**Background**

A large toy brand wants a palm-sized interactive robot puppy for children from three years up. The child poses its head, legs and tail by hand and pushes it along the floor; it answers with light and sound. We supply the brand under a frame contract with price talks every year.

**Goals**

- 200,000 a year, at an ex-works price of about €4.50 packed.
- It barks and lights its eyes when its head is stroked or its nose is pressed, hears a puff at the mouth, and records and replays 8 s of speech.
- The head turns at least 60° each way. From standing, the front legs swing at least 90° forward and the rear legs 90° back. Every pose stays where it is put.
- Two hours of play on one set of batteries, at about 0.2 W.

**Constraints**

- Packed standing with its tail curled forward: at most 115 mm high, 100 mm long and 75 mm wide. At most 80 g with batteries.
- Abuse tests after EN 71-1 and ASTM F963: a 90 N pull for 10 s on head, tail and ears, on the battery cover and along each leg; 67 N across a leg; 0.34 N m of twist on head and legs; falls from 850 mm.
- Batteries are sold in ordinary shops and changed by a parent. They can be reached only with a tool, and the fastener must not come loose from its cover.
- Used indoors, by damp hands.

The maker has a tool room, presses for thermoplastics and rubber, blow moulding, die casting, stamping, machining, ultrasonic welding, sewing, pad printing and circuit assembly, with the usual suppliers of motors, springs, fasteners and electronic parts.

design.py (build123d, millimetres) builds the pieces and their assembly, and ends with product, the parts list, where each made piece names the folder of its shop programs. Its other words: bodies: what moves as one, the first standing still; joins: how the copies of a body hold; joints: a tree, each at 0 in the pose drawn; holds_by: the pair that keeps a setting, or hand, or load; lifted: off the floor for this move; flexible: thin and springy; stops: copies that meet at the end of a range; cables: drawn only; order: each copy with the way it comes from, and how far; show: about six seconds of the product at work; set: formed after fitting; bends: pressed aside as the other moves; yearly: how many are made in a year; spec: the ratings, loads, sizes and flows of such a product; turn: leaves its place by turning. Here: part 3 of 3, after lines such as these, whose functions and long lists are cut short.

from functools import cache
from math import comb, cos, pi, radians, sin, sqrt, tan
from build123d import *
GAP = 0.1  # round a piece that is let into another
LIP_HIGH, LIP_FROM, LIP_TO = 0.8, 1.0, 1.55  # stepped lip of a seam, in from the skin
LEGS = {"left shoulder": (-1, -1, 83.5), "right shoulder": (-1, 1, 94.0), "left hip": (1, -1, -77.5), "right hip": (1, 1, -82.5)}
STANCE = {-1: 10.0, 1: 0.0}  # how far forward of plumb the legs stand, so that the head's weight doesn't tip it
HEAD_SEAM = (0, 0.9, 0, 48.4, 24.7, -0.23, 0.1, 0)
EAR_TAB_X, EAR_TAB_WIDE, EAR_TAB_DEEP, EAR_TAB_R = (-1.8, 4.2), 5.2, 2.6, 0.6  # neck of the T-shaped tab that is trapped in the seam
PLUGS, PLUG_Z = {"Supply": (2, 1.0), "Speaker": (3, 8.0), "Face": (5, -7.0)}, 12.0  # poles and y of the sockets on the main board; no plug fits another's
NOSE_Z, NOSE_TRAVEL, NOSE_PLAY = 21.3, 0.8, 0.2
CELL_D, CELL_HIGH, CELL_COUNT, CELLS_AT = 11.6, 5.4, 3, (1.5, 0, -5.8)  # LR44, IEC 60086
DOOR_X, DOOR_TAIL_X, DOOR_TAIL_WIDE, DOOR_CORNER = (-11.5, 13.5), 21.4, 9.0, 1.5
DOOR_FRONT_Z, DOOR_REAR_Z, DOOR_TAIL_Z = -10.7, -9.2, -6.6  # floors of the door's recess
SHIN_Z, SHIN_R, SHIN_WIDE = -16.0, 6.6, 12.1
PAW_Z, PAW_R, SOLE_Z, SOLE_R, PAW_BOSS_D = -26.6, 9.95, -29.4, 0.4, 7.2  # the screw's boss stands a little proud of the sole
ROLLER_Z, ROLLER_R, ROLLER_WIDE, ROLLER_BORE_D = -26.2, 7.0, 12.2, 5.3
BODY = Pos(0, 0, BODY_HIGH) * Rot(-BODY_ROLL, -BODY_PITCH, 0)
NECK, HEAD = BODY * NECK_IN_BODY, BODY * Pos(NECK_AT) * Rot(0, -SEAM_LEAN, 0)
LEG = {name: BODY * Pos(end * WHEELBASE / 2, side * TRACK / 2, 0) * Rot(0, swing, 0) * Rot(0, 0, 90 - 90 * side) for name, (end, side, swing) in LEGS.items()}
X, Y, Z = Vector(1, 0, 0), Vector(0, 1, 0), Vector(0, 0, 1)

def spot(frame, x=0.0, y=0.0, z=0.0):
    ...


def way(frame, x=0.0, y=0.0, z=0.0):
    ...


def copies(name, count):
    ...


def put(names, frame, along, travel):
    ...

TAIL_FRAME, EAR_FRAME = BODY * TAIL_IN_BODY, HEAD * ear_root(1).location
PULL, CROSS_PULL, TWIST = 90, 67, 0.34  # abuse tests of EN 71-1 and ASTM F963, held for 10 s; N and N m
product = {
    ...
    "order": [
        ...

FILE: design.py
        {"group": "back", "steps": [{"put": ["Upper body shell-1"]}, put("@collar", NECK, Z, 15), put(copies("Collar screw", 2), NECK, -Z, 20), put("Tail-1", TAIL_FRAME, Z, 10)]},
        put("@back", BODY, Z, 30),
        put(copies("Body screw", 4), BODY, -Z, 15),
        {"group": "muzzle", "steps": [{"put": ["Muzzle-1"]}, put("Nose button-1", HEAD, X, 15)]},
        {"group": "key", "steps": [{"put": ["Carbon pill-1"]}, put("Nose dome-1", HEAD, -X, 5)]},
        {"group": "board", "steps": [{"put": ["Main board-1"]}, put([f"{name} socket-1" for name in PLUGS], HEAD, X, 5)]},
        {"group": "face", "steps": [{"put": ["Front head shell-1"]}, put("Visor-1", HEAD, -X, 20), put("@muzzle", HEAD, -X, 15), put("Microphone-1", HEAD, X, 30), put("@key", HEAD, X, 30),
                                    put("Nose board-1", HEAD, X, 30), put(copies("Muzzle screw", 2), HEAD, X, 30), {"put": ["Touch foil-1"], "path": [way(HEAD, z=-3), way(HEAD, x=15)]},
                                    put("Eye mask-1", HEAD, X, 30), put("Head frame-1", HEAD, X, 20), put(copies("Frame screw", 2), HEAD, X, 20),
                                    put("@board", HEAD, X, 15), put(copies("Board screw", 2), HEAD, X, 15), put("Face plug-1", HEAD, X, 8)]},
        {"put": ["@face"], "path": [way(NECK, -10), way(NECK, z=20)]},
        put(["Supply plug-1", "Speaker plug-1"], HEAD, X, 8),
        put(["Left ear-1", "Right ear-1"], HEAD, X, 20),
        {"group": "skull", "steps": [{"put": ["Rear head shell-1"]}, put("Speaker-1", HEAD, -X, 20), put("Speaker holder-1", HEAD, -X, 20), put(copies("Holder screw", 2), HEAD, -X, 20)]},
        {"put": ["@skull"], "path": [way(HEAD, LIP_HIGH + GAP), way(NECK, 15)]},
        put(copies("Head screw", 4), HEAD, X, 22),
        *[put(cell, BODY, -Z, 18) for cell in copies("Cell", CELL_COUNT)],
        {"put": ["Battery door-1"], "turn": {"at": spot(BODY, DOOR_X[0], 0, DOOR_FRONT_Z), "axis": way(BODY, y=1), "angle": 12}, "path": [way(BODY, 2.5, 0, -0.6), way(BODY, z=-10)]},
        put("Door screw-1", BODY, -Z, 12),
    ],
    # On plumb legs its weight lies 5 mm behind the front rollers; with the front legs 10 degrees forward it stands a tilt of 11.
    "show": [
        {"move": {"nose": NOSE_TRAVEL}, "seconds": 0.4},
        {"move": {"nose": 0}, "light": True, "seconds": 0.4},
        {"move": {"neck": 45, "tail": 50}, "seconds": 0.9},
        {"move": {"neck": -45, "tail": -50}, "seconds": 1.2},
        {"move": {"neck": 0, "tail": 0}, "seconds": 0.7},
        {"move": {name: STANCE[end] - swing for name, (end, _, swing) in LEGS.items()}, "seconds": 1.6},
        {"move": {f"{name} roller": 360 for name in LEGS}, "seconds": 1},
    ],
    "spec": {"grams": 63, "volts": CELL_COUNT * 1.5, "watts": 0.2, "run_hours": 2, "use": "toy",
             "loads": [{"on": "Rear head shell-1", "newtons": PULL, "way": way(NECK, z=1), "at": spot(HEAD, 1, 0, HEAD_SEAM[3])},
                       {"on": "Outer leg half-1", "newtons": PULL, "way": way(LEG["left shoulder"], z=-1), "at": spot(LEG["left shoulder"], 0, SHIN_R, SHIN_Z)},
                       {"on": "Outer leg half-1", "newtons": CROSS_PULL, "way": way(LEG["left shoulder"], y=1), "at": spot(LEG["left shoulder"], 0, PAW_R, ROLLER_Z)},
                       {"on": "Tail-1", "newtons": PULL, "way": way(TAIL_FRAME, z=1), "at": spot(TAIL_FRAME, z=6)},
                       {"on": "Right ear-1", "newtons": PULL, "way": way(EAR_FRAME, z=1), "at": spot(EAR_FRAME, sum(EAR_TAB_X) / 2, 0, 3)},
                       {"on": "Battery door-1", "newtons": PULL, "way": way(BODY, z=-1), "at": spot(BODY, DOOR_X[1], 0, DOOR_REAR_Z - 2)},
                       {"joint": "neck", "newton_metres": TWIST}, {"joint": "left hip", "newton_metres": TWIST}]},
}
